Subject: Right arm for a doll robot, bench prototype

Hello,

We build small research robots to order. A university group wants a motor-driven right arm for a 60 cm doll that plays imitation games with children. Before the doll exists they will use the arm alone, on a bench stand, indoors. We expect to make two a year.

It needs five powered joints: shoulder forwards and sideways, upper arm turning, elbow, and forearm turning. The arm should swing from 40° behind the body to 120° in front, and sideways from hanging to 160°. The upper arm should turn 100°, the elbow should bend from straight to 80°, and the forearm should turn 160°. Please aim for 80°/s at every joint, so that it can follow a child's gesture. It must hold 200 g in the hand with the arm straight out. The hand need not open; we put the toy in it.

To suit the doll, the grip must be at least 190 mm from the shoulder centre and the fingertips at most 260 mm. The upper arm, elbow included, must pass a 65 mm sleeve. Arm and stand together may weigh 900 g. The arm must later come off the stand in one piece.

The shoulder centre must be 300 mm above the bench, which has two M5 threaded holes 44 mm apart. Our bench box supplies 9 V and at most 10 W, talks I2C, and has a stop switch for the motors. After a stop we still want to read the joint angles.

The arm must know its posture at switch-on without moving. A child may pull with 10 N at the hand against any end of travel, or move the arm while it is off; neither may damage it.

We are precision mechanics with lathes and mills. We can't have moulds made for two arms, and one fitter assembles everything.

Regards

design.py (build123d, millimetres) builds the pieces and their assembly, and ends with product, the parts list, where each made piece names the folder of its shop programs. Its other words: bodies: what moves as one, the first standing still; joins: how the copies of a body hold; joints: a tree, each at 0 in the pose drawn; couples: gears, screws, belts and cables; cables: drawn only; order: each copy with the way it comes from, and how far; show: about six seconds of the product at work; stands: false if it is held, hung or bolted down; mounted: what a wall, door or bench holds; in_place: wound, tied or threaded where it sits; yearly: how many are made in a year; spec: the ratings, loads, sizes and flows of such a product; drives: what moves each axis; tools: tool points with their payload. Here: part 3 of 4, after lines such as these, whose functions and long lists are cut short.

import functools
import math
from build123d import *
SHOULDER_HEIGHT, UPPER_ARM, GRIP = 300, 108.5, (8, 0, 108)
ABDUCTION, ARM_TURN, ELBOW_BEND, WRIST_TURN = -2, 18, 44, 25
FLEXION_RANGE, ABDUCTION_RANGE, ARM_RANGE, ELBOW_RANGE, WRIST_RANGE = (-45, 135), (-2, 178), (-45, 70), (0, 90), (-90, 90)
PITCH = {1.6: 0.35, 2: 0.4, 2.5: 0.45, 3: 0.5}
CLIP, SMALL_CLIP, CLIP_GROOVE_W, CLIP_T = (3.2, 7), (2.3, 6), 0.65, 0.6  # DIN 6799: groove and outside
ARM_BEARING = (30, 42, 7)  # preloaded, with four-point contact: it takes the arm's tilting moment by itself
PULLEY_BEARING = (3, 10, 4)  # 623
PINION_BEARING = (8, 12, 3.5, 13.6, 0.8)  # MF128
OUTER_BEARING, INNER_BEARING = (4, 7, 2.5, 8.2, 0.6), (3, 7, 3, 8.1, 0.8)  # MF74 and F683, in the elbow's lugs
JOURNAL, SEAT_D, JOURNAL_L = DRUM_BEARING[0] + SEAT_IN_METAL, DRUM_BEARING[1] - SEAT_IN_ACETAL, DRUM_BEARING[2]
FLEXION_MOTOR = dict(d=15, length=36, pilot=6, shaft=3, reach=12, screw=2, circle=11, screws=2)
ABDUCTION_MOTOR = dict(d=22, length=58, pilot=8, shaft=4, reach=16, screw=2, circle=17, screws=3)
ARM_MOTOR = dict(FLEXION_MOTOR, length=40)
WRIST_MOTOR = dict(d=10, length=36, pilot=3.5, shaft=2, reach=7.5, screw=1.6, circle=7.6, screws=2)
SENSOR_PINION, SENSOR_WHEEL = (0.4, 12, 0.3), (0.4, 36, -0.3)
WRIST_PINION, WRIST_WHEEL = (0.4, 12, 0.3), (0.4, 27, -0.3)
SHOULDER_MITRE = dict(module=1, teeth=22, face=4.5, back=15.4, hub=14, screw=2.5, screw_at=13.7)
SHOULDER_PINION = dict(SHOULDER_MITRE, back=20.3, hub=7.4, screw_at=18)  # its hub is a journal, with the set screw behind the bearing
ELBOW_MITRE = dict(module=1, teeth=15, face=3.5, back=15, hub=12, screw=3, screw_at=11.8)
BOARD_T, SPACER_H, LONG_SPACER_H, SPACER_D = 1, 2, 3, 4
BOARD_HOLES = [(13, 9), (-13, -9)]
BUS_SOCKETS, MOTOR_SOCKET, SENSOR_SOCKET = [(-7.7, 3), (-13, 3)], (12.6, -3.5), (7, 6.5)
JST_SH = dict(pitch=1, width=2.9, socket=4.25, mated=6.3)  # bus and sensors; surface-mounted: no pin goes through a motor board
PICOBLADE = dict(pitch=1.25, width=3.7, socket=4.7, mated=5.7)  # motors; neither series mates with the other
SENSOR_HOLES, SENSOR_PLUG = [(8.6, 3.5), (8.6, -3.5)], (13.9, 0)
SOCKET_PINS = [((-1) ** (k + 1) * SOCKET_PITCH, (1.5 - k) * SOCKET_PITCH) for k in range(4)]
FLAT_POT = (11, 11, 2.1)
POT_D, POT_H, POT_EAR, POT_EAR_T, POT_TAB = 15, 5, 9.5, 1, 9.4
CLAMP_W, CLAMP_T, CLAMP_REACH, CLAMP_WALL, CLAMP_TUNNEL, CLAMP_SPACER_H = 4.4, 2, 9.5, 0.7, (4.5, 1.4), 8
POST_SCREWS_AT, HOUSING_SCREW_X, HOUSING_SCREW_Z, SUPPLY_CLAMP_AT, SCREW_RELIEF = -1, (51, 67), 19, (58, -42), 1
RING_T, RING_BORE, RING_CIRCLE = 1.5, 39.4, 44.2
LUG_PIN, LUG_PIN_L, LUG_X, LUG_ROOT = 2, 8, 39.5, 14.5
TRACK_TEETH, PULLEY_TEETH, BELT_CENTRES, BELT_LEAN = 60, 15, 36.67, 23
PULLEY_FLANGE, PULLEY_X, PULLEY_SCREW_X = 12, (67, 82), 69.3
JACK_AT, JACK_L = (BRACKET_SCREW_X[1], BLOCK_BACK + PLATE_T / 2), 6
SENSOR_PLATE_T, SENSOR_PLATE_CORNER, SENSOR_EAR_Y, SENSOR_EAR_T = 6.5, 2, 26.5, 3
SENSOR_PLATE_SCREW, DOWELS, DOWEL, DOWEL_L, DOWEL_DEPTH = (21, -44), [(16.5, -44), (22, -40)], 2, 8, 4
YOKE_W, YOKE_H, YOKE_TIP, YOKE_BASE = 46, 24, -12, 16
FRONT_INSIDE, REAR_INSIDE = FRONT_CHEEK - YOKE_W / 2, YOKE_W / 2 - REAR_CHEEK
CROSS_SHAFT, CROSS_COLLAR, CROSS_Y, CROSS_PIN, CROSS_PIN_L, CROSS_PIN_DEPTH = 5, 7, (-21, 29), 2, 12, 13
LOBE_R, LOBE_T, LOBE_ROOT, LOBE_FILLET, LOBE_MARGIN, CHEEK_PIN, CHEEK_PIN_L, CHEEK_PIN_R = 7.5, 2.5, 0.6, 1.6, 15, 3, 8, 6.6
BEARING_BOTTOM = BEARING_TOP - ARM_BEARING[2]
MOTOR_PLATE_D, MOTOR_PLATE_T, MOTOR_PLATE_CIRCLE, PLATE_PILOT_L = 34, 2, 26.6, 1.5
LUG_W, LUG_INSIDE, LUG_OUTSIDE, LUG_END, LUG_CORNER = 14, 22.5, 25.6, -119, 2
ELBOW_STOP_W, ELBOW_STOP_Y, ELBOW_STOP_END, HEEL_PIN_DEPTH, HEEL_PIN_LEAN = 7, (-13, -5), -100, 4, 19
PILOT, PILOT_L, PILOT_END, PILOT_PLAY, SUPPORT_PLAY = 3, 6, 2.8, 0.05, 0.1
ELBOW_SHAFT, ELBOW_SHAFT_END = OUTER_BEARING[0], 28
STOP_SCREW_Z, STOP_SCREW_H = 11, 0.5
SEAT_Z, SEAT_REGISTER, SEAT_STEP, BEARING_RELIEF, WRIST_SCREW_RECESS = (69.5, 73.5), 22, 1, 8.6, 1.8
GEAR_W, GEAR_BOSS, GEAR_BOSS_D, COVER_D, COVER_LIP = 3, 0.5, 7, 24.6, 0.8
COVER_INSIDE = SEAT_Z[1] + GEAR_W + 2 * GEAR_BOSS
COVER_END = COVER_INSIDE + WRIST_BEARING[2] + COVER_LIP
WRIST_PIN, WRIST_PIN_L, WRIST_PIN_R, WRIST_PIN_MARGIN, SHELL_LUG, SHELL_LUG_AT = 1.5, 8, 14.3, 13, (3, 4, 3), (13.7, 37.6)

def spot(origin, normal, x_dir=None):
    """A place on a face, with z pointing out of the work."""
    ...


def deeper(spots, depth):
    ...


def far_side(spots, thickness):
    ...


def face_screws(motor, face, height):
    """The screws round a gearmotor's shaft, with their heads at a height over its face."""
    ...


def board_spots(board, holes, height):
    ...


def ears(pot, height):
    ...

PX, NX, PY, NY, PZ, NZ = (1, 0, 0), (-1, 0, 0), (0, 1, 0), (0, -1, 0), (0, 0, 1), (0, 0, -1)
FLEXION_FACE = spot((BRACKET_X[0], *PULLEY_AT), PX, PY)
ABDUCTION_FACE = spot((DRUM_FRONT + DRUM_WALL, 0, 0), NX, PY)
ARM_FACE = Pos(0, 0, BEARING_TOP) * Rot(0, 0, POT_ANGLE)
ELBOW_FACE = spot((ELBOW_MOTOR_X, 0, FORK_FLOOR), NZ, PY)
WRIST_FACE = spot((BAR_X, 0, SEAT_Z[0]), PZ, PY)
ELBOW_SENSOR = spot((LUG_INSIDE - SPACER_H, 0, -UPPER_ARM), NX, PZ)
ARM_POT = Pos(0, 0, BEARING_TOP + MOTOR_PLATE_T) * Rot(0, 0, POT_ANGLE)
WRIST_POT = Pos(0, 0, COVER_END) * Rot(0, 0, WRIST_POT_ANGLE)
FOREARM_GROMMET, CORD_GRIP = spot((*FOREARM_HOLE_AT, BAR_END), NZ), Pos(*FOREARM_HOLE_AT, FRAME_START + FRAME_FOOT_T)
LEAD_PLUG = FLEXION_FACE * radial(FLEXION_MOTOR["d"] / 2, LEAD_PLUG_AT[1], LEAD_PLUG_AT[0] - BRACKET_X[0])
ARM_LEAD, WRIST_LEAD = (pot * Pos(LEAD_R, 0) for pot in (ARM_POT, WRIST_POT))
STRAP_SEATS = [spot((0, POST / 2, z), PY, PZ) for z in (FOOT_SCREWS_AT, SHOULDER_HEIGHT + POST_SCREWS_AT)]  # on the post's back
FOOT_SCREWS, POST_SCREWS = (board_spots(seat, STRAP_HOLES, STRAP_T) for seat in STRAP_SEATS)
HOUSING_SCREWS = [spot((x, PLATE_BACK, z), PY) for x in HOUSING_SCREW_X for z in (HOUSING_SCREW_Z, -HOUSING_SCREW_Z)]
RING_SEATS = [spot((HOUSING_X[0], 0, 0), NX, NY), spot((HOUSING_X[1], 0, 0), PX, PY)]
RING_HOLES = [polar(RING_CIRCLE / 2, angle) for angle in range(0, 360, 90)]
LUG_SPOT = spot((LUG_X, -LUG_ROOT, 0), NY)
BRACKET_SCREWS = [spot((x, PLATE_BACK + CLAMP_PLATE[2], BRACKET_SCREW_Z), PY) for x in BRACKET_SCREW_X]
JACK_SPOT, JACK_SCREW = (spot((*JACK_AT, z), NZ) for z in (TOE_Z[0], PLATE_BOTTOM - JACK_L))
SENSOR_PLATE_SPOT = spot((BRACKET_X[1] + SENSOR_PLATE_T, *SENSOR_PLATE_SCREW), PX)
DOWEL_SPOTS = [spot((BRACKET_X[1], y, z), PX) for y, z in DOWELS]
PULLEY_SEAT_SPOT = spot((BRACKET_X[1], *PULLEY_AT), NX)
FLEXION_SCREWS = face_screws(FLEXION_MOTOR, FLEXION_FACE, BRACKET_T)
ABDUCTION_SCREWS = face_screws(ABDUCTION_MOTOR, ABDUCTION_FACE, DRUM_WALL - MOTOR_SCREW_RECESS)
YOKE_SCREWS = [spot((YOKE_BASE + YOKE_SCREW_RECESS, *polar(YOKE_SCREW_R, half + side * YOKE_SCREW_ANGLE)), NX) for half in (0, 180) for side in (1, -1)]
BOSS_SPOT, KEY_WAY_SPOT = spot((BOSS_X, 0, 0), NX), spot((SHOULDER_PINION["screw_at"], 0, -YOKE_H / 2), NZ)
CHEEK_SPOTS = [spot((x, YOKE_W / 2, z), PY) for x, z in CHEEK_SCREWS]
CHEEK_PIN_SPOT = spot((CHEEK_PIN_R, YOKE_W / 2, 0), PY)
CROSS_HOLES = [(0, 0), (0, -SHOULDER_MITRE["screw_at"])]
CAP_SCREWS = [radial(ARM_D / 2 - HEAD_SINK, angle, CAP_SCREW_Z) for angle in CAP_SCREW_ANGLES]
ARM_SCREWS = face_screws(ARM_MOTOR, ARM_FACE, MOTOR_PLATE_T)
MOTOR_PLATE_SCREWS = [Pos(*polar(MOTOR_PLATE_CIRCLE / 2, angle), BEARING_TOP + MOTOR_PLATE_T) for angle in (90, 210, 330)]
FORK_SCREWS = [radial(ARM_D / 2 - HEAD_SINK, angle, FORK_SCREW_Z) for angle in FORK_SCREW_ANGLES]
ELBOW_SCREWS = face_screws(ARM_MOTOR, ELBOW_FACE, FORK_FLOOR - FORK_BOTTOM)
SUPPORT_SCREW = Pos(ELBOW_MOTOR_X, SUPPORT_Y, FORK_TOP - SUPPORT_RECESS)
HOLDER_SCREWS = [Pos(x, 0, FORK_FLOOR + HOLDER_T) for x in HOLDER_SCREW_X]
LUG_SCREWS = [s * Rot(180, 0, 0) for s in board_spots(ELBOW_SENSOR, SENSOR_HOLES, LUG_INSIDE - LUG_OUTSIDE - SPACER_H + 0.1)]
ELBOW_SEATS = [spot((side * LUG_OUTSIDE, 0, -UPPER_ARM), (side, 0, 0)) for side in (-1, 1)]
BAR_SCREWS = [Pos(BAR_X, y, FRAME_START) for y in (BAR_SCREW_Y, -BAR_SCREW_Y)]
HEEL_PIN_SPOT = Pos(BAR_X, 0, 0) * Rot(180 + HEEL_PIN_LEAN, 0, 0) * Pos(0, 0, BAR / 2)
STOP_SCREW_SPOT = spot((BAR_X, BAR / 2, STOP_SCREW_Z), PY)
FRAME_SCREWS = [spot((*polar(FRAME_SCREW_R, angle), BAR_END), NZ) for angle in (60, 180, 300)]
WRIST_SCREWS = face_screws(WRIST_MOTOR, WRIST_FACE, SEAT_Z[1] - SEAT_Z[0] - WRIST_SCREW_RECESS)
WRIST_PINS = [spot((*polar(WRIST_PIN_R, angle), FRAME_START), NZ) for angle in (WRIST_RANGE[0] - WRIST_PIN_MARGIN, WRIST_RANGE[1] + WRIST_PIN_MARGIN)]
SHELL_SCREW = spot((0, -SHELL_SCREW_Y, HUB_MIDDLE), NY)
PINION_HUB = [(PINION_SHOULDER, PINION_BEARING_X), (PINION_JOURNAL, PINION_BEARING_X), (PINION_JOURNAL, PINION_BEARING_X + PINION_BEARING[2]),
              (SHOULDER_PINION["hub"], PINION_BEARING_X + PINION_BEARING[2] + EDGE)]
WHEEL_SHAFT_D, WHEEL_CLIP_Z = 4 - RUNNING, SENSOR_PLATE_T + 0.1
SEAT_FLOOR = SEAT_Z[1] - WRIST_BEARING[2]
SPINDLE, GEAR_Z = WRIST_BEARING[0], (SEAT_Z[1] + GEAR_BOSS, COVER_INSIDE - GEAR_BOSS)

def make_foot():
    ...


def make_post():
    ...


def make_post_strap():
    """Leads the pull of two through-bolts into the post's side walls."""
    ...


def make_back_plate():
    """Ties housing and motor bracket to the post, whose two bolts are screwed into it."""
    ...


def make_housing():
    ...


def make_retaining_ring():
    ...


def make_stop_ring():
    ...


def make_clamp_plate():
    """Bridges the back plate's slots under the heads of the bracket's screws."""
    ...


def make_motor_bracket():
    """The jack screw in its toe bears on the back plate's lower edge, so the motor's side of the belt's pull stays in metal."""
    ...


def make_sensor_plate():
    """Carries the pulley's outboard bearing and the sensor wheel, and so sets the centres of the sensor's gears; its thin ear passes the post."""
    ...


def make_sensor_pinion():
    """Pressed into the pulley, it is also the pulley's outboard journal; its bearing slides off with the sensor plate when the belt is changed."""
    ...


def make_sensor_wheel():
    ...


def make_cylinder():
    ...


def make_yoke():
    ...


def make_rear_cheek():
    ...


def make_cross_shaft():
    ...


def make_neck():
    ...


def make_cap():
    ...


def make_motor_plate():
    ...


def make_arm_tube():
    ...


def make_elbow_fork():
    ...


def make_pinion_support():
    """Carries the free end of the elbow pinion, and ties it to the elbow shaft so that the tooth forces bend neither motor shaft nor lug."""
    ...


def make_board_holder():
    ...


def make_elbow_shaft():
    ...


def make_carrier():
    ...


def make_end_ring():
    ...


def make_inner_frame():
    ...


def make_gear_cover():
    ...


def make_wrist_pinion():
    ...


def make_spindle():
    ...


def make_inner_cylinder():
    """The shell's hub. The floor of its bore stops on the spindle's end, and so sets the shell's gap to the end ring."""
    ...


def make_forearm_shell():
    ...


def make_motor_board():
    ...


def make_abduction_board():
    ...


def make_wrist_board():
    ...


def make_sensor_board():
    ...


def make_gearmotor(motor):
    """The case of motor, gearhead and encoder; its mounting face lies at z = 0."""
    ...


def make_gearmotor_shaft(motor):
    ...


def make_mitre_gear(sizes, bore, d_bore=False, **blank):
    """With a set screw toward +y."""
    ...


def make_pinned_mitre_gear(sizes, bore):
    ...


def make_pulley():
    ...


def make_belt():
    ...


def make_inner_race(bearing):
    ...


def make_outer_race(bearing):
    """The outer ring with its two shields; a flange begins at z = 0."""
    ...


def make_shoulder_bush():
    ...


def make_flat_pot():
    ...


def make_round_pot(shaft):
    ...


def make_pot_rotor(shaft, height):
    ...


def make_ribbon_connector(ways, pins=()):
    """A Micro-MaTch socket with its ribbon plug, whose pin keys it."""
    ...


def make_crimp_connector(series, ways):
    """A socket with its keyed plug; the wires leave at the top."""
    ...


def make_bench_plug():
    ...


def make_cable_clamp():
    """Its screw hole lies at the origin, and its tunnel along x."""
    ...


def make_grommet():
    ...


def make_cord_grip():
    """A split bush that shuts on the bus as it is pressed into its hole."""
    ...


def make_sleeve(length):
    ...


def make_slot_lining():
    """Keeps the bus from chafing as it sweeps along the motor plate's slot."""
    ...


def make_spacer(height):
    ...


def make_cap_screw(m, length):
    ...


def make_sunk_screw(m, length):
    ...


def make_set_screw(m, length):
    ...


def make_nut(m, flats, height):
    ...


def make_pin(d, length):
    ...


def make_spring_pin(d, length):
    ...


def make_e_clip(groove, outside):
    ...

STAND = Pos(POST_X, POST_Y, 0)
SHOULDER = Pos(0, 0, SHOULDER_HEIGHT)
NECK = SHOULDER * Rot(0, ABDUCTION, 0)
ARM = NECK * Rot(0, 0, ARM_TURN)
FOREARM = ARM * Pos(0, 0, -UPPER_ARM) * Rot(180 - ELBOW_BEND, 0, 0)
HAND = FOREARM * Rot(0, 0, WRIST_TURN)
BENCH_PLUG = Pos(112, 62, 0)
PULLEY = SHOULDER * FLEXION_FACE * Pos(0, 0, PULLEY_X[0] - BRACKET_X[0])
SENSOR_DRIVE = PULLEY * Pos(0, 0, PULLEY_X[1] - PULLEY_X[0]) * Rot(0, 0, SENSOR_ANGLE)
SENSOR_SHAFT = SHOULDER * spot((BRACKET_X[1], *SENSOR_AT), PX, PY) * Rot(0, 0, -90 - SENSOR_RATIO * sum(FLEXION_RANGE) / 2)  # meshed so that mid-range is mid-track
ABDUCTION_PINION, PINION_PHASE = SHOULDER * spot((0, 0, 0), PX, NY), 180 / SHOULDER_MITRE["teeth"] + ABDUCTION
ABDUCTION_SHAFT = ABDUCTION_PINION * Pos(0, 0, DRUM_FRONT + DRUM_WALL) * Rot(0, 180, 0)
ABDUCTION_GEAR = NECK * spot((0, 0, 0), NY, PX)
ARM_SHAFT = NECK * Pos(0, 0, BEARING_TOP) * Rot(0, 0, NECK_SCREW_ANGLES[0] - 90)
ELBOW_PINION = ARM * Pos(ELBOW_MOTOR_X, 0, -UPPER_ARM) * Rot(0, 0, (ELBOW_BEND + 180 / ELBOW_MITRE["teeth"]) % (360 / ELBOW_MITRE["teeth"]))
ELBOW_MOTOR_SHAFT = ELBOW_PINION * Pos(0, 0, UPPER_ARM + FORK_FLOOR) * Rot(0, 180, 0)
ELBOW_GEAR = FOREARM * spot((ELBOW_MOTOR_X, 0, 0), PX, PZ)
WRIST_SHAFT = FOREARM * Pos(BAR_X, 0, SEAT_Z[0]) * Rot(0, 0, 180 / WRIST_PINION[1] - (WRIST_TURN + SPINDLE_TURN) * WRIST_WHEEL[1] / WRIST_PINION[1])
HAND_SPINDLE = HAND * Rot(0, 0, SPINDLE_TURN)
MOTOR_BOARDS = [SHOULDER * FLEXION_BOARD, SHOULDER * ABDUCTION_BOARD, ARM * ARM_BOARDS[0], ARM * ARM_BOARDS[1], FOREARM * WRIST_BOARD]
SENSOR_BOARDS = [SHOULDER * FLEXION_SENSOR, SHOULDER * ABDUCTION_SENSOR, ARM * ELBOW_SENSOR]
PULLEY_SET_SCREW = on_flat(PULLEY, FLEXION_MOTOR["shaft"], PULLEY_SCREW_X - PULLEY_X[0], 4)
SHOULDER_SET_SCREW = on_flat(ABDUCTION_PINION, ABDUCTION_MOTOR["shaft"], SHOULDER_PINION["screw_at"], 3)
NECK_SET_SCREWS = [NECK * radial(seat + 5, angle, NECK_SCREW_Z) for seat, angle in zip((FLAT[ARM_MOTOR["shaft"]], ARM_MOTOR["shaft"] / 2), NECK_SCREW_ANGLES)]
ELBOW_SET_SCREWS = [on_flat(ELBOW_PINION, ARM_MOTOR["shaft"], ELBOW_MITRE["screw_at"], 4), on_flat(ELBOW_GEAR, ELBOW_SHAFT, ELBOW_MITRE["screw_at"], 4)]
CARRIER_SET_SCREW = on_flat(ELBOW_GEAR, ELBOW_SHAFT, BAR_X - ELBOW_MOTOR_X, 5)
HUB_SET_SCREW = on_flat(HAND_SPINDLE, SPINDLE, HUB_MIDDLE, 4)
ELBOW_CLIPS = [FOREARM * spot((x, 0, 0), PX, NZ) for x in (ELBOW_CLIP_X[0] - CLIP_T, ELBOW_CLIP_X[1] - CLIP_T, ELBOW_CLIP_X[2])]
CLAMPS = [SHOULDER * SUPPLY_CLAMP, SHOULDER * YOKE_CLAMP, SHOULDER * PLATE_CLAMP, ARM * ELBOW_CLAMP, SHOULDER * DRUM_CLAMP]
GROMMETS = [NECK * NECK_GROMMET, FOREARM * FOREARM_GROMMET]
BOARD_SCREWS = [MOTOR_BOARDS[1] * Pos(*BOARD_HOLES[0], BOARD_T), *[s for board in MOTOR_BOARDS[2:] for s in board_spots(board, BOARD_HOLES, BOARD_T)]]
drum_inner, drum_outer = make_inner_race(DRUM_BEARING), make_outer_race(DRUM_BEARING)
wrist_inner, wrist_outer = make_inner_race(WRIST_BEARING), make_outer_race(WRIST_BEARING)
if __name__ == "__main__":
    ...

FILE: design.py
    drum_seats = [SHOULDER * seat * Pos(0, 0, -JOURNAL_L) for seat in RING_SEATS]
    wrist_seats = [FOREARM * Pos(0, 0, z) for z in (SEAT_FLOOR, COVER_INSIDE)]
    pulley_seat, pinion_seat = SHOULDER * far_side([PULLEY_SEAT_SPOT], 0)[0], SHOULDER * far_side([BOSS_SPOT], -PINION_BEARING[4])[0]
    outer_seat, inner_seat = (ARM * far_side([seat], -sizes[4])[0] for seat, sizes in zip(ELBOW_SEATS, (OUTER_BEARING, INNER_BEARING)))
    strap, dowel, shoulder_bush, clip = make_post_strap(), make_pin(DOWEL, DOWEL_L), make_shoulder_bush(), make_e_clip(*CLIP)
    spacer, long_spacer, cable_clamp, grommet = make_spacer(SPACER_H), make_spacer(LONG_SPACER_H), make_cable_clamp(), make_grommet()
    arm_motor, arm_motor_shaft = make_gearmotor(ARM_MOTOR), make_gearmotor_shaft(ARM_MOTOR)
    motor_board, sensor_board = make_motor_board(), make_sensor_board()
    six_way, three_way, motor_connector = make_crimp_connector(JST_SH, 6), make_crimp_connector(JST_SH, 3), make_crimp_connector(PICOBLADE, 6)
    flat_pot, flat_rotor, four_way = make_flat_pot(), make_pot_rotor(4, FLAT_POT[2]), make_ribbon_connector(4, SOCKET_PINS)
    lug_pin, cross_pin, wrist_pin = make_spring_pin(LUG_PIN, LUG_PIN_L), make_spring_pin(CROSS_PIN, CROSS_PIN_L), make_spring_pin(WRIST_PIN, WRIST_PIN_L)
    lug_nut = make_nut(2, 4, 1.6)
    assembly = Compound(children=[
        STAND * make_foot(),  # Foot-1
        STAND * make_post(),  # Post-1
        *[STAND * s * strap for s in STRAP_SEATS],  # Post strap
        *[STAND * s * make_cap_screw(3, 20) for s in FOOT_SCREWS],  # Foot screw
        BENCH_PLUG * make_bench_plug(),  # Bench plug-1
        SHOULDER * make_back_plate(),  # Back plate-1
        *[STAND * s * make_cap_screw(3, 16) for s in POST_SCREWS],  # Post screw
        SHOULDER * make_housing(),  # Housing-1
        *[SHOULDER * s * make_sunk_screw(3, 10) for s in HOUSING_SCREWS],  # Housing screw
        *[seat * drum_outer for seat in drum_seats],  # Shoulder bearing outer ring
        *[seat * drum_inner for seat in drum_seats],  # Shoulder bearing inner ring
        SHOULDER * RING_SEATS[0] * make_stop_ring(),  # Stop ring-1
        SHOULDER * RING_SEATS[1] * make_retaining_ring(),  # Retaining ring-1
        *[SHOULDER * s * make_cap_screw(1.6, 6) for seat in RING_SEATS for s in board_spots(seat, RING_HOLES, RING_T)],  # Ring screw
        SHOULDER * make_motor_bracket(),  # Motor bracket-1
        SHOULDER * make_clamp_plate(),  # Clamp plate-1
        *[SHOULDER * s * make_cap_screw(2.5, 10) for s in BRACKET_SCREWS],  # Bracket screw
        SHOULDER * JACK_SCREW * make_set_screw(3, JACK_L),  # Jack screw-1
        SHOULDER * FLEXION_FACE * make_gearmotor(FLEXION_MOTOR),  # Flexion motor-1
        SHOULDER * FLEXION_FACE * make_gearmotor_shaft(FLEXION_MOTOR),  # Flexion motor shaft-1
        *[SHOULDER * s * make_sunk_screw(2, 6) for s in FLEXION_SCREWS],  # Flexion motor screw
        SHOULDER * LEAD_PLUG * make_ribbon_connector(6),  # Motor lead plug-1
        PULLEY * make_pulley(),  # Pulley-1
        PULLEY_SET_SCREW * make_set_screw(3, 4),  # Pulley set screw-1
        SHOULDER * make_belt(),  # Belt-1
        SENSOR_DRIVE * make_sensor_pinion(),  # Sensor pinion-1
        SENSOR_SHAFT * make_sensor_wheel(),  # Sensor wheel-1
        SENSOR_SHAFT * Pos(0, 0, WHEEL_CLIP_Z) * clip,  # E-clip-1
        SHOULDER * make_sensor_plate(),  # Sensor plate-1
        SHOULDER * SENSOR_PLATE_SPOT * make_cap_screw(2.5, 12),  # Sensor plate screw-1
        *[SHOULDER * s * dowel for s in deeper(DOWEL_SPOTS, DOWEL_DEPTH)],  # Dowel
        pulley_seat * make_outer_race(PULLEY_BEARING),  # Pulley bearing outer ring-1
        pulley_seat * make_inner_race(PULLEY_BEARING),  # Pulley bearing inner ring-1
        SHOULDER * make_cylinder(),  # Cylinder-1
        SHOULDER * LUG_SPOT * lug_pin,  # Stop lug-1
        SHOULDER * ABDUCTION_FACE * make_gearmotor(ABDUCTION_MOTOR),  # Abduction motor-1
        ABDUCTION_SHAFT * make_gearmotor_shaft(ABDUCTION_MOTOR),  # Abduction motor shaft-1
        *[SHOULDER * s * make_cap_screw(2, 5) for s in ABDUCTION_SCREWS],  # Abduction motor screw
        SHOULDER * make_yoke(),  # Yoke-1
        *[SHOULDER * s * make_cap_screw(2.5, 6) for s in YOKE_SCREWS],  # Yoke screw
        SHOULDER * make_rear_cheek(),  # Rear cheek-1
        *[SHOULDER * s * make_sunk_screw(2.5, 8) for s in CHEEK_SPOTS],  # Cheek screw
        SHOULDER * CHEEK_PIN_SPOT * Pos(0, 0, -CHEEK_PIN_L - 0.2) * make_spring_pin(CHEEK_PIN, CHEEK_PIN_L),  # Abduction stop pin-1
        *[SHOULDER * spot((0, y, 0), inward) * shoulder_bush for y, inward in ((FRONT_INSIDE, PY), (REAR_INSIDE, NY))],  # Shoulder bush
        pinion_seat * make_outer_race(PINION_BEARING),  # Pinion bearing outer ring-1
        pinion_seat * make_inner_race(PINION_BEARING),  # Pinion bearing inner ring-1
        ABDUCTION_PINION * make_mitre_gear(SHOULDER_PINION, ABDUCTION_MOTOR["shaft"], d_bore=True, journal=PINION_HUB, phase=PINION_PHASE),  # Shoulder pinion-1
        ABDUCTION_GEAR * make_pinned_mitre_gear(SHOULDER_MITRE, CROSS_SHAFT),  # Shoulder gear-1
        SHOULDER_SET_SCREW * make_set_screw(2.5, 3),  # Shoulder set screw-1
        NECK * make_cross_shaft(),  # Cross shaft-1
        NECK * make_neck(),  # Neck-1
        *[NECK * Pos(x, y, -CROSS_PIN_L / 2) * cross_pin for x, y in CROSS_HOLES],  # Cross pin
        *[s * make_set_screw(2.5, 5) for s in NECK_SET_SCREWS],  # Neck set screw
        NECK * make_cap(),  # Cap-1
        *[NECK * s * make_sunk_screw(2, 8) for s in CAP_SCREWS],  # Cap screw
        NECK * Pos(0, 0, BEARING_BOTTOM) * make_outer_race(ARM_BEARING),  # Arm bearing outer ring-1
        ARM * Pos(0, 0, BEARING_BOTTOM) * make_inner_race(ARM_BEARING),  # Arm bearing inner ring-1
        ARM * make_arm_tube(),  # Arm tube-1
        ARM * make_motor_plate(),  # Motor plate-1
        *[ARM * s * make_sunk_screw(2, 8) for s in MOTOR_PLATE_SCREWS],  # Motor plate screw
        *[ARM * face * arm_motor for face in (ARM_FACE, ELBOW_FACE)],  # Arm motor
        *[place * arm_motor_shaft for place in (ARM_SHAFT, ELBOW_MOTOR_SHAFT)],  # Arm motor shaft
        *[ARM * s * make_sunk_screw(2, 6) for s in ARM_SCREWS],  # Arm motor screw
        ARM * ARM_POT * make_round_pot(ARM_MOTOR["shaft"]),  # Round potentiometer-1
        ARM_SHAFT * Pos(0, 0, MOTOR_PLATE_T) * make_pot_rotor(ARM_MOTOR["shaft"], POT_H),  # Round potentiometer rotor-1
        *[ARM * s * make_cap_screw(2, 4) for s in ears(ARM_POT, POT_EAR_T)],  # Potentiometer screw
        ARM * make_elbow_fork(),  # Elbow fork-1
        *[ARM * s * make_sunk_screw(2, 6) for s in FORK_SCREWS],  # Fork screw
        *[ARM * s * make_sunk_screw(2, 8) for s in ELBOW_SCREWS],  # Elbow motor screw
        ARM * make_board_holder(),  # Board holder-1
        *[ARM * s * make_cap_screw(2, 6) for s in HOLDER_SCREWS],  # Holder screw
        outer_seat * make_outer_race(OUTER_BEARING),  # Gear-side bearing outer ring-1
        outer_seat * make_inner_race(OUTER_BEARING),  # Gear-side bearing inner ring-1
        inner_seat * make_outer_race(INNER_BEARING),  # Sensor-side bearing outer ring-1
        inner_seat * make_inner_race(INNER_BEARING),  # Sensor-side bearing inner ring-1
        *[ARM * s * make_sunk_screw(2, 8) for s in LUG_SCREWS],  # Lug screw
        *[ARM * s * lug_nut for s in board_spots(ELBOW_SENSOR, SENSOR_HOLES, BOARD_T)],  # Lug nut
        ELBOW_PINION * make_mitre_gear(ELBOW_MITRE, ARM_MOTOR["shaft"]),  # Elbow pinion-1
        ELBOW_GEAR * make_mitre_gear(ELBOW_MITRE, ELBOW_SHAFT),  # Elbow gear-1
        *[s * make_set_screw(3, 4) for s in ELBOW_SET_SCREWS],  # Elbow set screw
        ELBOW_PINION * Pos(0, 0, PILOT_END) * make_pin(PILOT, PILOT_L),  # Pilot pin-1
        ARM * make_pinion_support(),  # Pinion support-1
        ARM * SUPPORT_SCREW * make_cap_screw(2, 8),  # Support screw-1
        FOREARM * make_elbow_shaft(),  # Elbow shaft-1
        *[place * clip for place in ELBOW_CLIPS[:2]],  # E-clip
        ELBOW_CLIPS[2] * make_e_clip(*SMALL_CLIP),  # Small E-clip-1
        FOREARM * make_carrier(),  # Carrier-1
        FOREARM * HEEL_PIN_SPOT * Pos(0, 0, -HEEL_PIN_DEPTH) * lug_pin,  # Elbow stop pin-1
        FOREARM * STOP_SCREW_SPOT * Pos(0, 0, STOP_SCREW_H) * make_set_screw(3, 4),  # Elbow stop screw-1
        CARRIER_SET_SCREW * make_set_screw(3, 5),  # Carrier set screw-1
        FOREARM * make_end_ring(),  # End ring-1
        *[FOREARM * s * make_sunk_screw(2, 6) for s in BAR_SCREWS],  # Carrier screw
        FOREARM * make_inner_frame(),  # Inner frame-1
        *[FOREARM * s * wrist_pin for s in deeper(WRIST_PINS, WRIST_PIN_L)],  # Wrist stop pin
        *[FOREARM * s * make_cap_screw(2, 6) for s in FRAME_SCREWS],  # Frame screw
        FOREARM * WRIST_FACE * make_gearmotor(WRIST_MOTOR),  # Wrist motor-1
        WRIST_SHAFT * make_gearmotor_shaft(WRIST_MOTOR),  # Wrist motor shaft-1
        *[FOREARM * s * make_cap_screw(1.6, 5) for s in WRIST_SCREWS],  # Wrist motor screw
        WRIST_SHAFT * Pos(0, 0, SEAT_Z[1] - SEAT_Z[0] + GEAR_BOSS / 2) * make_wrist_pinion(),  # Wrist pinion-1
        *[seat * wrist_outer for seat in wrist_seats],  # Wrist bearing outer ring
        *[seat * wrist_inner for seat in wrist_seats],  # Wrist bearing inner ring
        HAND_SPINDLE * make_spindle(),  # Spindle-1
        FOREARM * make_gear_cover(),  # Gear cover-1
        FOREARM * WRIST_POT * make_round_pot(SPINDLE),  # Wrist potentiometer-1
        HAND_SPINDLE * Pos(0, 0, COVER_END) * make_pot_rotor(SPINDLE, POT_H),  # Wrist potentiometer rotor-1
        *[FOREARM * s * make_cap_screw(2, 12) for s in ears(WRIST_POT, POT_EAR_T)],  # Cover screw
        HAND * make_inner_cylinder(),  # Inner cylinder-1
        HUB_SET_SCREW * make_set_screw(3, 4),  # Hub set screw-1
        HAND * make_forearm_shell(),  # Forearm shell-1
        HAND * SHELL_SCREW * make_cap_screw(2, 8),  # Shell screw-1
        *[MOTOR_BOARDS[k] * motor_board for k in (0, 2, 3)],  # Motor board
        MOTOR_BOARDS[1] * make_abduction_board(),  # Abduction board-1
        MOTOR_BOARDS[4] * make_wrist_board(),  # Wrist board-1
        *[board * Pos(*socket, BOARD_T) * six_way for board in MOTOR_BOARDS[:4] for socket in BUS_SOCKETS],  # Bus connector
        MOTOR_BOARDS[4] * Pos(*BUS_SOCKETS[0], BOARD_T) * six_way,  # Bus connector-9
        *[board * Pos(*MOTOR_SOCKET, BOARD_T) * motor_connector for board in MOTOR_BOARDS],  # Motor connector
        *[board * Pos(*SENSOR_SOCKET, BOARD_T) * three_way for board in MOTOR_BOARDS],  # Sensor connector
        *[s * long_spacer for s in board_spots(MOTOR_BOARDS[0], BOARD_HOLES, -LONG_SPACER_H)],  # Long spacer
        *[s * spacer for board in MOTOR_BOARDS[1:] for s in board_spots(board, BOARD_HOLES, -SPACER_H)],  # Board spacer
        *[s * make_cap_screw(2, 8) for s in board_spots(MOTOR_BOARDS[0], BOARD_HOLES, BOARD_T)],  # Long board screw
        *[s * make_cap_screw(2, 5) for s in BOARD_SCREWS],  # Board screw
        *[board * sensor_board for board in SENSOR_BOARDS],  # Sensor board
        *[board * Pos(*SENSOR_PLUG, BOARD_T) * four_way for board in SENSOR_BOARDS],  # Sensor board connector
        *[board * Pos(0, 0, BOARD_T) * flat_pot for board in SENSOR_BOARDS],  # Flat potentiometer
        SENSOR_SHAFT * Pos(0, 0, SENSOR_PLATE_T + SPACER_H + BOARD_T) * flat_rotor,  # Flat potentiometer rotor-1
        NECK * spot((0, YOKE_W / 2 + SPACER_H + BOARD_T, 0), PY, PZ) * flat_rotor,  # Flat potentiometer rotor-2
        FOREARM * spot((LUG_INSIDE - SPACER_H - BOARD_T, 0, 0), NX, PZ) * flat_rotor,  # Flat potentiometer rotor-3
        *[s * spacer for board in SENSOR_BOARDS for s in board_spots(board, SENSOR_HOLES, -SPACER_H)],  # Sensor spacer
        *[s * make_cap_screw(2, 6) for board in SENSOR_BOARDS[:2] for s in board_spots(board, SENSOR_HOLES, BOARD_T)],  # Sensor screw
        *[place * cable_clamp for place in CLAMPS],  # Cable clamp
        *[place * Pos(0, 0, CLAMP_T) * make_cap_screw(2, 6) for place in CLAMPS[:4]],  # Clamp screw
        CLAMPS[4] * Pos(0, 0, -CLAMP_SPACER_H) * make_spacer(CLAMP_SPACER_H),  # Clamp spacer-1
        CLAMPS[4] * Pos(0, 0, CLAMP_T) * make_cap_screw(2, 16),  # Long clamp screw-1
        *[place * grommet for place in GROMMETS],  # Grommet
        FOREARM * CORD_GRIP * make_cord_grip(),  # Cord grip-1
        ARM * make_slot_lining(),  # Slot lining-1
        ARM * ARM_LEAD * make_sleeve(MOTOR_PLATE_T),  # Arm lead sleeve-1
        FOREARM * WRIST_LEAD * make_sleeve(COVER_END - SEAT_Z[0]),  # Wrist lead sleeve-1
    ])


def at(frame, point=(0, 0, 0)):
    return [round(v, 3) for v in (frame * Pos(*point)).position]


def way(frame, direction=PZ):
    return [round(v, 5) for v in (frame * Pos(*direction)).position - frame.position]


def copies(piece, first, last=None):
    return [f"{piece}-{k}" for k in range(first, (last or first) + 1)]


def put(names, frame=Location(), direction=PZ, travel=20):
    return {"put": [names] if isinstance(names, str) else names, "from": way(frame, direction), "travel": travel}


def first(name):
    return {"put": [name]}


def each(piece, frame, spots, travel=12):
    """One step for each screw, along its own axis."""
    return [put(f"{piece}-{k + 1}", frame * s, PZ, travel) for k, s in enumerate(spots)]


def motor_board_parts(k):
    """The board of axis k, its connectors, its spacers and its screws. The first has longer ones, the second shares one with a clamp, and the bus ends at the last."""
    board = ("Motor board-1", "Abduction board-1", "Motor board-2", "Motor board-3", "Wrist board-1")[k - 1]
    connectors = [*copies("Bus connector", 2 * k - 1, 2 * k - (k == len(MOTOR_BOARDS))), f"Motor connector-{k}", f"Sensor connector-{k}"]
    if k == 1:
        return [board], connectors, copies("Long spacer", 1, 2), copies("Long board screw", 1, 2)
    return [board], connectors, copies("Board spacer", 2 * k - 3, 2 * k - 2), copies("Board screw", max(2 * k - 4, 1), 2 * k - 3)


def motor_board_copies(k):
    return sum(motor_board_parts(k), [])


def sensor_board_copies(k):
    return [f"{piece}-{k}" for piece in ("Sensor board", "Sensor board connector", "Flat potentiometer")] + copies("Sensor spacer", 2 * k - 1, 2 * k)


def fit_motor_board(k):
    board, (bare, connectors, spacers, screws) = MOTOR_BOARDS[k - 1], motor_board_parts(k)
    return [{"group": f"motor board {k}", "steps": [first(*bare), put(connectors, board)]}, put(spacers, board), put(f"@motor board {k}", board), put(screws, board)]


def fit_sensor_board(k, nuts=(), slide=0):
    """slide: the board is first led in along its length, clear of its spacers."""
    board = SENSOR_BOARDS[k - 1]
    soldering = [put([f"Sensor board connector-{k}", *nuts], board), put([f"Flat potentiometer-{k}", f"Flat potentiometer rotor-{k}"], board)]
    fitting = {"put": [f"@sensor board {k}"], "path": [way(board, (0, 0, SPACER_H)), way(board, (-slide, 0, 0))]} if slide else put(f"@sensor board {k}", board, PZ, 10)
    return [{"group": f"sensor board {k}", "steps": [first(f"Sensor board-{k}"), *soldering]},
            put(copies("Sensor spacer", 2 * k - 1, 2 * k), board, NX if slide else PZ, slide or 10), fitting]


def bearing(name, k=1):
    return [f"{name} bearing outer ring-{k}", f"{name} bearing inner ring-{k}"]


def run(body, frame, *points, across=PY):
    """A stretch of a cable's way on one body; the pairs of the bus lie side by side along 'across'."""
    return [(body, Vector(at(frame, p)), Vector(way(frame, across)).normalized()) for p in points]


def clamped(body, clamp, lane=0, side=1):
    """The stretch through a cable clamp."""
    return run(body, clamp, *[(end * (CLAMP_W / 2 + 1), lane * (PAIR_D + 0.1) - CLAMP_REACH, CLAMP_WALL + PAIR_D / 2) for end in (1, 0, -1)], across=(0, side, 0))


def plugged(body, k, socket, side=1, lane=0):
    """Where a lead leaves its plug on the board of axis k; a bus's pairs lie along the row of contacts."""
    series = PICOBLADE if socket == MOTOR_SOCKET else JST_SH
    return run(body, MOTOR_BOARDS[k - 1] * Pos(*socket, BOARD_T + series["mated"]), *[(0, lane * (PAIR_D + 0.1), h) for h in (0, 0.8)], across=(0, side, 0))


def supply(d, colour, lane, *points):
    """A pair or a wire of the bench lead, from the first board through its clamp."""
    x = SUPPLY_CLAMP_AT[0] - CLAMP_REACH + lane * (PAIR_D + 0.1)
    arch = run("base", SHOULDER, (x, 42 - lane / 2, -25.5 - lane), (x, 40, -30.5), (x, 34, -33.5), (x, 30.3, -36))
    return cable(d, colour, plugged("base", 1, BUS_SOCKETS[1], lane=lane) + arch + clamped("base", CLAMPS[0], lane) + run("base", SHOULDER, *points))


def cable(d, colour, stretches, lane=0):
    points = [p + across * (lane * (d + 0.1)) for _, p, across in stretches]
    steps = [(b - a).normalized() for a, b in zip(points, points[1:])]
    headings = [steps[0], *((a + b).normalized() for a, b in zip(steps, steps[1:])), steps[-1]]
    return {"d": d, "finish": colour + " plastic", "through": [[body, [round(v, 2) for v in p], [round(v, 3) for v in h]] for (body, _, _), p, h in zip(stretches, points, headings)]}


def bus(colours, stretches):
    return [cable(PAIR_D, colour, stretches, lane) for lane, colour in zip((-1, 0, 1), colours)]


def made(name, material, finish):
    return {name: {"folder": name.lower().replace(" ", "_"), "material": material, "finish": finish}}


def bought(what, *names, **more):
    return {name: {"bought": what, **more} for name in names}


def ball_bearing(what, name):
    return bought(what, f"{name} bearing outer ring", f"{name} bearing inner ring", material="steel", finish="steel")


def spring_pins(size, *names):
    return bought(f"slotted spring pin ISO 8752, {size}", *names, material="spring steel", finish="steel")

def gearmotor(what, name, motor, grams, finish="steel"):
    threads = [{"male": False, "d": motor["screw"], "pitch": PITCH[motor["screw"]], "from": at(s), "to": at(s, (0, 0, -4.8))} for s in face_screws(motor, Location(), 0)]
    return {**bought(what, name, material="steel", finish=finish, grams=grams - 1, threads=threads), **bought(what, name + " shaft", material="steel", finish="steel")}


def set_screw_thread(m, hub, bore, along):
    return [{"male": False, "d": m, "pitch": PITCH[m], "from": [0, hub / 2, along], "to": [0, bore / 2, along]}]


def mitre(name, sizes, bore, material, fixing="set screw"):
    what = f"mitre gear, {material}, module {sizes['module']}, {sizes['teeth']} teeth, bore {bore} with {fixing}"
    threads = {"threads": set_screw_thread(sizes["screw"], sizes["hub"], bore, sizes["screw_at"])} if "set screw" in fixing else {}
    return bought(what, name, material=material, finish=material, **threads)


def hinge(name, on, moves, frame, axis, limits=None, pose=0):
    return {"name": name, "type": "hinge", "on": on, "moves": moves, "at": at(frame), "axis": way(frame, axis), **({"range": [v - pose for v in limits]} if limits else {})}


ALUMINIUM, ACETAL, STAINLESS, SHAFT_STEEL = "aluminium 6061-T6", "acetal (POM)", "stainless steel 303", "stainless steel 420"
WHITE, BLACK, BRIGHT = "#ece8dc plastic", "black anodised", "stainless steel"
PAIR_D, WIRE_D, LEAD_D = 1.4, 0.7, 1  # a twisted pair of the bus and one of its wires; the thickness of a ribbon lead
WIRES = ("black", "#c3cf4a", "#2f8a46")

product = {
    "name": "Five-axis doll arm prototype",
    "yearly": 2,
    "pieces": {
        **made("Foot", ALUMINIUM, BLACK), **made("Post", "aluminium 6063-T6", "aluminium"),
        **made("Back plate", ALUMINIUM, "#ece8dc paint"), **made("Housing", ACETAL, WHITE), **made("Retaining ring", ALUMINIUM, "aluminium"),
        **made("Motor bracket", ALUMINIUM, BLACK), **made("Sensor plate", ALUMINIUM, BLACK),
        **made("Sensor pinion", STAINLESS, "stainless steel"), **made("Sensor wheel", ACETAL, "grey plastic"),
        **made("Cylinder", ALUMINIUM, BLACK), **made("Yoke", ALUMINIUM, "aluminium"), **made("Rear cheek", ALUMINIUM, "aluminium"),
        **made("Cross shaft", SHAFT_STEEL, "stainless steel"),
        **made("Neck", ALUMINIUM, "aluminium"), **made("Cap", ACETAL, WHITE), **made("Motor plate", ALUMINIUM, "aluminium"),
        **made("Arm tube", ACETAL, WHITE), **made("Elbow fork", ACETAL, WHITE), **made("Board holder", "aluminium 6063-T6", "aluminium"),
        **made("Elbow shaft", SHAFT_STEEL, "stainless steel"),
        **made("Carrier", ALUMINIUM, "aluminium"), **made("End ring", ALUMINIUM, "aluminium"), **made("Inner frame", ALUMINIUM, "aluminium"),
        **made("Gear cover", ALUMINIUM, "aluminium"), **made("Wrist pinion", "brass C360", "brass"), **made("Spindle", STAINLESS, "stainless steel"),
        **made("Inner cylinder", ALUMINIUM, "aluminium"), **made("Forearm shell", "PA12", WHITE),
        **made("Motor board", "FR4", "green"), **made("Abduction board", "FR4", "green"), **made("Wrist board", "FR4", "green"), **made("Sensor board", "FR4", "green"),
        **made("Post strap", ALUMINIUM, "aluminium"), **made("Stop ring", ALUMINIUM, "aluminium"),
        **made("Clamp plate", ALUMINIUM, "aluminium"), **made("Pinion support", "phosphor bronze", "bronze"),
        **gearmotor("DC motor 15 mm, 9 V 0.3 A, geared 546:1, 64 lines", "Flexion motor", FLEXION_MOTOR, 20, "black paint"),
        **gearmotor("geared DC motor 22 mm, 9 V 0.5 A, 369:1, with 64-line encoder", "Abduction motor", ABDUCTION_MOTOR, 80),
        **gearmotor("DC gear motor 15 mm, 9 V 0.3 A, 809:1, with 64-line encoder", "Arm motor", ARM_MOTOR, 24),
        **gearmotor("DC motor 10 mm, 9 V 0.1 A, with gearhead 256:1 and magnetoresistive encoder", "Wrist motor", WRIST_MOTOR, 15),
        **mitre("Shoulder pinion", SHOULDER_PINION, ABDUCTION_MOTOR["shaft"], "steel", "flat and set screw, journal hub 8"), **mitre("Shoulder gear", SHOULDER_MITRE, CROSS_SHAFT, "steel", "pin hole"),
        **mitre("Elbow pinion", ELBOW_MITRE, ARM_MOTOR["shaft"], "brass"), **mitre("Elbow gear", ELBOW_MITRE, ELBOW_SHAFT, "brass"),
        **bought("2 mm GT timing pulley, 15 teeth, for a 9 mm belt, bore 3", "Pulley", material="aluminium", finish="aluminium",
                 threads=set_screw_thread(3, PULLEY_FLANGE, FLEXION_MOTOR["shaft"], PULLEY_SCREW_X - PULLEY_X[0])),
        **bought("2 mm GT3 toothed belt 154 x 9", "Belt", material="rubber", finish="black rubber", grams=1),
        **ball_bearing("thin-section ball bearing 34.925 x 41.275 x 3.969", "Shoulder"),
        **bought("four-point contact ball bearing 30 x 42 x 7, preloaded", "Arm bearing outer ring", material="steel", finish="steel", grams=15),
        **bought("four-point contact ball bearing 30 x 42 x 7, preloaded", "Arm bearing inner ring", material="steel", finish="steel", grams=9),
        **bought("BEARING 623", "Pulley bearing outer ring", "Pulley bearing inner ring"), **ball_bearing("ball bearing MR106-ZZ, 6 x 10 x 3", "Wrist"),
        **ball_bearing("flanged ball bearing MF128-ZZ, 8 x 12 x 3.5", "Pinion"), **ball_bearing("flanged ball bearing MF74-ZZ, 4 x 7 x 2.5", "Gear-side"),
        **ball_bearing("flanged ball bearing F683-ZZ, 3 x 7 x 3", "Sensor-side"),
        **bought("PTFE-lined flanged bush 5 x 7 x 5, ISO 3547", "Shoulder bush", material="PTFE-lined bronze", finish="bronze"),
        **bought("hollow-shaft potentiometer 11 mm, 10 k, 333 degrees", "Flat potentiometer", "Flat potentiometer rotor", material="plastic", finish="dark grey plastic"),
        **bought("hollow-shaft potentiometer 15 mm, bore 3, 10 k, with lead", "Round potentiometer", "Round potentiometer rotor", material="plastic", finish="blue plastic"),
        **bought("hollow-shaft potentiometer 15 mm, bore 6, 10 k, with lead", "Wrist potentiometer", "Wrist potentiometer rotor", material="plastic", finish="blue plastic"),
        **bought("JST SH 6-way SMD socket with keyed crimp plug, 1 A", "Bus connector", material="plastic", finish="#e6dfc8 plastic", grams=0.25),
        **bought("Molex PicoBlade 6-way SMD socket with keyed crimp plug, 1 A", "Motor connector", material="plastic", finish="#e6dfc8 plastic", grams=0.3),
        **bought("JST SH 3-way SMD socket with keyed crimp plug, 1 A", "Sensor connector", material="plastic", finish="#e6dfc8 plastic", grams=0.15),
        **bought("Micro-MaTch 4-way socket with keyed ribbon plug, 1.5 A", "Sensor board connector", material="plastic", finish="#c0282e plastic", grams=0.4),
        **bought("Micro-MaTch 6-way in-line ribbon plug and socket, 1.5 A", "Motor lead plug", material="plastic", finish="#c0282e plastic", grams=0.6),
        **bought("keyed 6-way cable plug, 3 A", "Bench plug", material="plastic", finish="black plastic", grams=3),
        **bought("screw-on nylon clamp for flat cable 4.5 x 1.4", "Cable clamp", material="nylon", finish="white plastic"),
        **bought("push-in rubber grommet, hole 6.5, bore 5", "Grommet", material="rubber", finish="black rubber"),
        **bought("nylon strain-relief bush, hole 6.5, for flat cable 4.5 x 1.4", "Cord grip", material="nylon", finish="black plastic"),
        **bought("silicone cable sleeve 3.3 x 2.2, cut to length", "Arm lead sleeve", "Wrist lead sleeve", material="silicone", finish="black rubber"),
        **bought("self-adhesive polyester insulating tape 0.25, cut to size", "Slot lining", material="PET", finish="white plastic"),
        **bought("nylon spacer 4 x 2.2 x 3", "Long spacer", material="nylon", finish="white plastic"),
        **bought("nickel-plated brass spacer 4 x 2.2 x 8", "Clamp spacer", material="brass", finish=BRIGHT),
        **bought("nylon spacer 4 x 2.2 x 2", "Board spacer", "Sensor spacer", material="nylon", finish="white plastic"),
        **bought("ISO4762 M1.6x5", "Wrist motor screw"), **bought("ISO4762 M1.6x6", "Ring screw", finish=BRIGHT), **bought("ISO4762 M2x4", "Potentiometer screw"),
        **bought("ISO4762 M2x5", "Abduction motor screw", "Board screw"), **bought("ISO4762 M2x6", "Holder screw", "Sensor screw"),
        **bought("ISO4762 M2x6", "Frame screw", "Clamp screw", finish=BRIGHT), **bought("ISO4762 M2x16", "Long clamp screw", finish=BRIGHT),
        **bought("ISO4762 M2x8", "Shell screw", "Support screw", "Long board screw"), **bought("ISO4762 M2x12", "Cover screw"), **bought("ISO4762 M2.5x6", "Yoke screw"),
        **bought("ISO4762 M2.5x10", "Bracket screw"), **bought("ISO4762 M2.5x12", "Sensor plate screw"), **bought("ISO4026 M3x6", "Jack screw"),
        **bought("ISO4762 M3x16", "Post screw"), **bought("ISO4762 M3x20", "Foot screw"),
        **bought("ISO10642 M2x6", "Flexion motor screw", "Arm motor screw", "Fork screw", "Carrier screw", finish=BRIGHT),
        **bought("ISO10642 M2x8", "Cap screw", "Motor plate screw", "Elbow motor screw", "Lug screw", finish=BRIGHT), **bought("ISO10642 M2.5x8", "Cheek screw"),
        **bought("ISO10642 M3x10", "Housing screw"),
        **bought("ISO4026 M2.5x3", "Shoulder set screw"), **bought("ISO4026 M2.5x5", "Neck set screw"),
        **bought("ISO4026 M3x4", "Pulley set screw", "Elbow set screw", "Hub set screw"), **bought("ISO4026 M3x4", "Elbow stop screw", finish=BRIGHT),
        **bought("ISO4026 M3x5", "Carrier set screw"),
        **bought("ISO4032 M2", "Lug nut", material="brass", finish="brass"), **bought("DIN6799 3.2", "E-clip", finish=BRIGHT), **bought("DIN6799 2.3", "Small E-clip", finish=BRIGHT),
        **bought("ISO2338 3x6", "Pilot pin"), **bought("ISO2338 2x8", "Dowel"),
        **spring_pins("1.5 x 8", "Wrist stop pin"), **spring_pins("2 x 8", "Stop lug", "Elbow stop pin"),
        **spring_pins("2 x 12", "Cross pin"), **spring_pins("3 x 8", "Abduction stop pin"),
    },
    "bodies": {
        "base": ["Foot-1"],
        "pulley": ["Flexion motor shaft-1", "Pulley-1", "Pulley set screw-1", "Sensor pinion-1", "Pulley bearing inner ring-1"],
        "sensor wheel": ["Sensor wheel-1", "E-clip-1", "Flat potentiometer rotor-1"],
        "yoke": ["Cylinder-1", "Stop lug-1", *copies("Shoulder bearing inner ring", 1, 2), "Abduction motor-1", *copies("Abduction motor screw", 1, 3), "Yoke-1",
                 *copies("Yoke screw", 1, 4), "Rear cheek-1", *copies("Cheek screw", 1, 2), *copies("Shoulder bush", 1, 2), "Cable clamp-2", "Clamp screw-2",
                 "Cable clamp-5", "Clamp spacer-1", "Long clamp screw-1",
                 "Abduction stop pin-1", "Pinion bearing outer ring-1", *motor_board_copies(2), *sensor_board_copies(2), *copies("Sensor screw", 3, 4)],
        "shoulder pinion": ["Abduction motor shaft-1", "Shoulder pinion-1", "Shoulder set screw-1", "Pinion bearing inner ring-1"],
        "neck": ["Neck-1", "Cross shaft-1", *copies("Cross pin", 1, 2), "Shoulder gear-1", "Grommet-1", "Flat potentiometer rotor-2", "Cap-1", *copies("Cap screw", 1, 3),
                 "Arm bearing outer ring-1", "Arm motor shaft-1", *copies("Neck set screw", 1, 2), "Round potentiometer rotor-1"],
        "upper arm": ["Arm tube-1", "Arm bearing inner ring-1", "Motor plate-1", *copies("Motor plate screw", 1, 3), *copies("Arm motor", 1, 2),
                      *copies("Arm motor screw", 1, 2), "Round potentiometer-1", *copies("Potentiometer screw", 1, 2), "Elbow fork-1", *copies("Fork screw", 1, 3),
                      *copies("Elbow motor screw", 1, 2), "Board holder-1", *copies("Holder screw", 1, 2), "Gear-side bearing outer ring-1", "Sensor-side bearing outer ring-1", *copies("Lug screw", 1, 2),
                      *copies("Lug nut", 1, 2), "Pinion support-1", "Support screw-1", "Cable clamp-4", "Clamp screw-4", "Arm lead sleeve-1", "Slot lining-1",
                      *motor_board_copies(3), *motor_board_copies(4), *sensor_board_copies(3)],
        "elbow pinion": ["Arm motor shaft-2", "Elbow pinion-1", "Elbow set screw-1", "Pilot pin-1"],
        "forearm": ["Carrier-1", "Elbow stop pin-1", "Elbow stop screw-1", "Carrier set screw-1", "Elbow shaft-1", *copies("E-clip", 2, 3), "Small E-clip-1",
                    "Gear-side bearing inner ring-1", "Sensor-side bearing inner ring-1", "Elbow gear-1", "Elbow set screw-2", "Flat potentiometer rotor-3", "End ring-1",
                    *copies("Carrier screw", 1, 2), "Inner frame-1", *copies("Wrist stop pin", 1, 2), *copies("Frame screw", 1, 3), "Wrist motor-1", *copies("Wrist motor screw", 1, 2),
                    *copies("Wrist bearing outer ring", 1, 2), "Gear cover-1", *copies("Cover screw", 1, 2), "Wrist potentiometer-1", "Grommet-2", "Cord grip-1", "Wrist lead sleeve-1",
                    *motor_board_copies(5)],
        "wrist pinion": ["Wrist motor shaft-1", "Wrist pinion-1"],
        "hand": ["Forearm shell-1", "Shell screw-1", "Inner cylinder-1", "Hub set screw-1", "Spindle-1", *copies("Wrist bearing inner ring", 1, 2), "Wrist potentiometer rotor-1"],
    },
    # "glue" on metal is retaining compound. Set screws, and all screws that go into metal, also get a removable threadlocker, which is no join
    # Both mitre pairs and the pinion support are greased.
    "joins": [
        *[[f"Shoulder bearing inner ring-{k}", "Cylinder-1", "press"] for k in (1, 2)], *[[f"Shoulder bearing outer ring-{k}", "Housing-1", "press"] for k in (1, 2)],
        ["Stop lug-1", "Cylinder-1", "press"], ["Sensor pinion-1", "Pulley-1", "press"],
        *[[dowel, "Motor bracket-1", "press"] for dowel in copies("Dowel", 1, 2)], ["Pulley bearing outer ring-1", "Sensor plate-1", "press"],
        ["Pinion bearing outer ring-1", "Yoke-1", "press"], ["Pinion bearing inner ring-1", "Shoulder pinion-1", "glue"],
        ["Shoulder bush-1", "Yoke-1", "press"], ["Shoulder bush-2", "Rear cheek-1", "press"],
        ["Cross pin-1", "Neck-1", "press"], ["Cross pin-2", "Shoulder gear-1", "press"], *[[pin, "Cross shaft-1", "press"] for pin in copies("Cross pin", 1, 2)],
        ["Abduction stop pin-1", "Rear cheek-1", "press"], ["Elbow stop pin-1", "Carrier-1", "press"], ["Pilot pin-1", "Elbow pinion-1", "glue"],
        ["Grommet-1", "Neck-1", "press"], ["Grommet-2", "End ring-1", "press"], ["Cord grip-1", "Inner frame-1", "press"],
        ["Arm lead sleeve-1", "Motor plate-1", "press"], ["Wrist lead sleeve-1", "Gear cover-1", "press"], ["Slot lining-1", "Motor plate-1", "glue"],
        ["Arm bearing outer ring-1", "Cap-1", "press"], ["Arm bearing inner ring-1", "Arm tube-1", "press"],
        *[[f"{side} bearing outer ring-1", "Elbow fork-1", "press"] for side in ("Gear-side", "Sensor-side")],
        *[[f"{side} bearing inner ring-1", "Elbow shaft-1", "glue"] for side in ("Gear-side", "Sensor-side")],
        ["E-clip-1", "Sensor wheel-1", "snap"], *[[clip, "Elbow shaft-1", "snap"] for clip in (*copies("E-clip", 2, 3), "Small E-clip-1")],
        *[[pin, "Inner frame-1", "press"] for pin in copies("Wrist stop pin", 1, 2)],
        ["Wrist bearing outer ring-1", "Inner frame-1", "press"], ["Wrist bearing outer ring-2", "Gear cover-1", "press"],
        *[[f"Wrist bearing inner ring-{k}", "Spindle-1", "glue"] for k in (1, 2)], ["Wrist pinion-1", "Wrist motor shaft-1", "glue"],
        *[[connector, *board, "solder"] for board, connectors, *_ in map(motor_board_parts, range(1, 6)) for connector in connectors],
        *[[f"{piece}-{k}", f"Sensor board-{k}", "solder"] for piece in ("Sensor board connector", "Flat potentiometer") for k in range(1, 4)],
        *[[nut, "Sensor board-3", "solder"] for nut in copies("Lug nut", 1, 2)],
    ],
    # The ranges are the controller's; each of the five axes meets its mechanical stops 1 to 3 degrees beyond them.
    "joints": [
        hinge("shoulder flexion", "base", "yoke", SHOULDER, NX, FLEXION_RANGE),
        hinge("shoulder abduction", "yoke", "neck", SHOULDER, PY, ABDUCTION_RANGE, ABDUCTION),
        hinge("arm rotation", "neck", "upper arm", NECK, PZ, ARM_RANGE, ARM_TURN),
        hinge("elbow", "upper arm", "forearm", FOREARM, NX, ELBOW_RANGE, ELBOW_BEND),
        hinge("forearm rotation", "forearm", "hand", FOREARM * Pos(0, 0, COVER_INSIDE), PZ, WRIST_RANGE, WRIST_TURN),
        hinge("pulley", "base", "pulley", PULLEY, NZ),
        hinge("sensor wheel", "base", "sensor wheel", SENSOR_SHAFT, NZ),
        hinge("shoulder pinion", "yoke", "shoulder pinion", ABDUCTION_SHAFT, NZ),
        hinge("elbow pinion", "upper arm", "elbow pinion", ELBOW_MOTOR_SHAFT, NZ),
        hinge("wrist pinion", "forearm", "wrist pinion", WRIST_SHAFT, PZ),
    ],
    "couples": [
        {"follows": "pulley", "drive": "shoulder flexion", "ratio": TRACK_TEETH / PULLEY_TEETH, "between": ["Pulley-1", "Cylinder-1"], "belt": "Belt-1"},
        {"follows": "sensor wheel", "drive": "pulley", "ratio": -SENSOR_PINION[1] / SENSOR_WHEEL[1], "between": ["Sensor wheel-1", "Sensor pinion-1"]},
        {"follows": "shoulder pinion", "drive": "shoulder abduction", "ratio": 1, "between": ["Shoulder pinion-1", "Shoulder gear-1"]},
        {"follows": "elbow pinion", "drive": "elbow", "ratio": 1, "between": ["Elbow pinion-1", "Elbow gear-1"]},
        {"follows": "wrist pinion", "drive": "forearm rotation", "ratio": -WRIST_WHEEL[1] / WRIST_PINION[1], "between": ["Wrist pinion-1", "Spindle-1"]},
    ],
    "drives": [
        {"joint": "shoulder flexion", "by": ["Flexion motor-1", "Flexion motor shaft-1"], "rated": 0.8, "peak": 1.1, "speed": 35},
        {"joint": "shoulder abduction", "by": ["Abduction motor-1", "Abduction motor shaft-1"], "rated": 0.8, "peak": 1.1, "speed": 115},
        {"joint": "arm rotation", "by": ["Arm motor-1", "Arm motor shaft-1"], "rated": 0.3, "peak": 0.45, "speed": 95},
        {"joint": "elbow", "by": ["Arm motor-2", "Arm motor shaft-2"], "rated": 0.3, "peak": 0.45, "speed": 95},
        {"joint": "forearm rotation", "by": ["Wrist motor-1", "Wrist motor shaft-1"], "rated": 0.1, "peak": 0.15, "speed": 115},
    ],
    "tools": [{"on": "Forearm shell-1", "at": at(HAND, GRIP), "payload_kg": 0.2}],
    # Rails, all from the bench box through the bench plug, and on from board to board over the six-wire bus:
    #   motor pair, 9 V, 1 A, behind the box's fuse and stop switch, which cuts all drives and leaves the angles readable;
    #   logic pair, 9 V, 0.1 A, behind a fuse of its own, from which each board makes 5 V for its controller, encoder and potentiometer; and the I2C pair.
    # Boards 1 to 5 serve flexion, abduction, arm rotation, elbow and forearm rotation. On each, the H-bridge and the quadrature decoder reach motor and encoder
    #   through the motor connector and a grey ribbon, and an analogue input reaches the potentiometer through the sensor connector and an orange ribbon.
    #   A resistor and a 2.5 V reference limit each bridge to its drive's peak torque: 0.15, 0.44, 0.15, 0.15 and 0.07 A, together under 1 A. There are no brakes.
    #   A 12 V suppressor across the motor pair on each board takes what the motors generate when the arm is moved by hand, also with the stop switch open.
    # Each stretch of the bus is a lead of its own from socket to socket. Leads are crimped on the bench, threaded with their bare contacts, which pass
    #   every slot and sleeve, and clicked into their plugs. The three leads to board 3 have loops, so that it is plugged with the fork 45 mm out of the tube.
    # The bus is held at both ends of its loop across flexion, 67 mm long, and of its loop round the elbow, 61 mm long, so neither pulls at a plug.
    #   The elbow's loop would be taut at 54 mm with the elbow square; it stands 5 mm or more off the gear's teeth over the whole range.
    "cables": [
        # Board 1 to the bench plug
        supply(PAIR_D, "#1d3f9a", -1, (47.5, 29.2, -51), (51, 27, -63), (55, 25, -82), (57.5, 25, -105), (62, 25, -140), (66, 40, -220), (76, 70, -284), (92, 86, -297), (105, 82, -297),
               (108, 69, -297)),
        supply(PAIR_D, "#1d3f9a", 0, (50, 31.5, -50), (58, 39, -54), (80, 44, -56), (95, 40, -66), (100, 39, -88), (99, 44, -120), (94, 50, -220), (94, 74, -284), (102, 88, -294),
               (111, 83, -297), (112, 69, -297)),
        supply(WIRE_D, "#2f8a6a", 0.75, (52.5, 32, -49.5), (61, 43, -47), (74, 50, -34), (90, 50, -24), (100, 44, -23), (103, 26, -25), (93, 5, -31), (98, 5, -50), (104, 5, -72),
               (105.5, 5, -96), (102, 4, -130), (99, 3, -170), (116, 40, -262), (130, 72, -294), (123, 83, -297), (115.5, 69, -297)),
        supply(WIRE_D, "#2f8a6a", 1.25, (53.5, 32, -48.5), (61, 43, -45.5), (74, 51, -32.5), (92, 51, -22), (106, 44, -21), (109, 26, -23), (102.5, 5, -32), (105, 5, -70),
               (107, 5, -96), (104, 4, -130), (101, 3, -170), (118, 40, -262), (128.5, 71, -292), (122.5, 81, -296), (116.5, 69, -297)),
        # Bus, board 1 to board 2, in a loop behind the cylinder between two clamps
        *bus(("#6a3d9a", "#b03050", "white"), plugged("base", 1, BUS_SOCKETS[0], -1) + run("base", SHOULDER, (55.5, 43.5, -21), (62, 46.5, -15.5), (71, 46, -7), across=(-0.6, 0, 1))
             + run("base", SHOULDER, (81, 44.5, -2), (88.5, 42, -1.5), (91.8, 36, -1.5), (94.3, 31, -1.5), across=PZ) + clamped("base", CLAMPS[2], side=-1)[::-1]
             + run("base", SHOULDER, (109.5, 27.5, -2), (118.5, 18.5, -3.5), across=PZ) + run("yoke", SHOULDER, (122.5, 7.5, -6.5), across=(0, -0.6, 0.8))
             + run("yoke", SHOULDER, (119, 3.5, -12.5), across=(0, -1, 0.3)) + run("yoke", SHOULDER, (113.5, 2.5, -16.5), (107.5, 1.3, -17.8), (102.7, -1.3, -14.7), across=NY)
             + clamped("yoke", CLAMPS[4])[::-1] + run("yoke", SHOULDER, (102.3, -6, 0.3), across=(0.8, -0.6, 0.5)) + plugged("yoke", 2, BUS_SOCKETS[0])[::-1]),
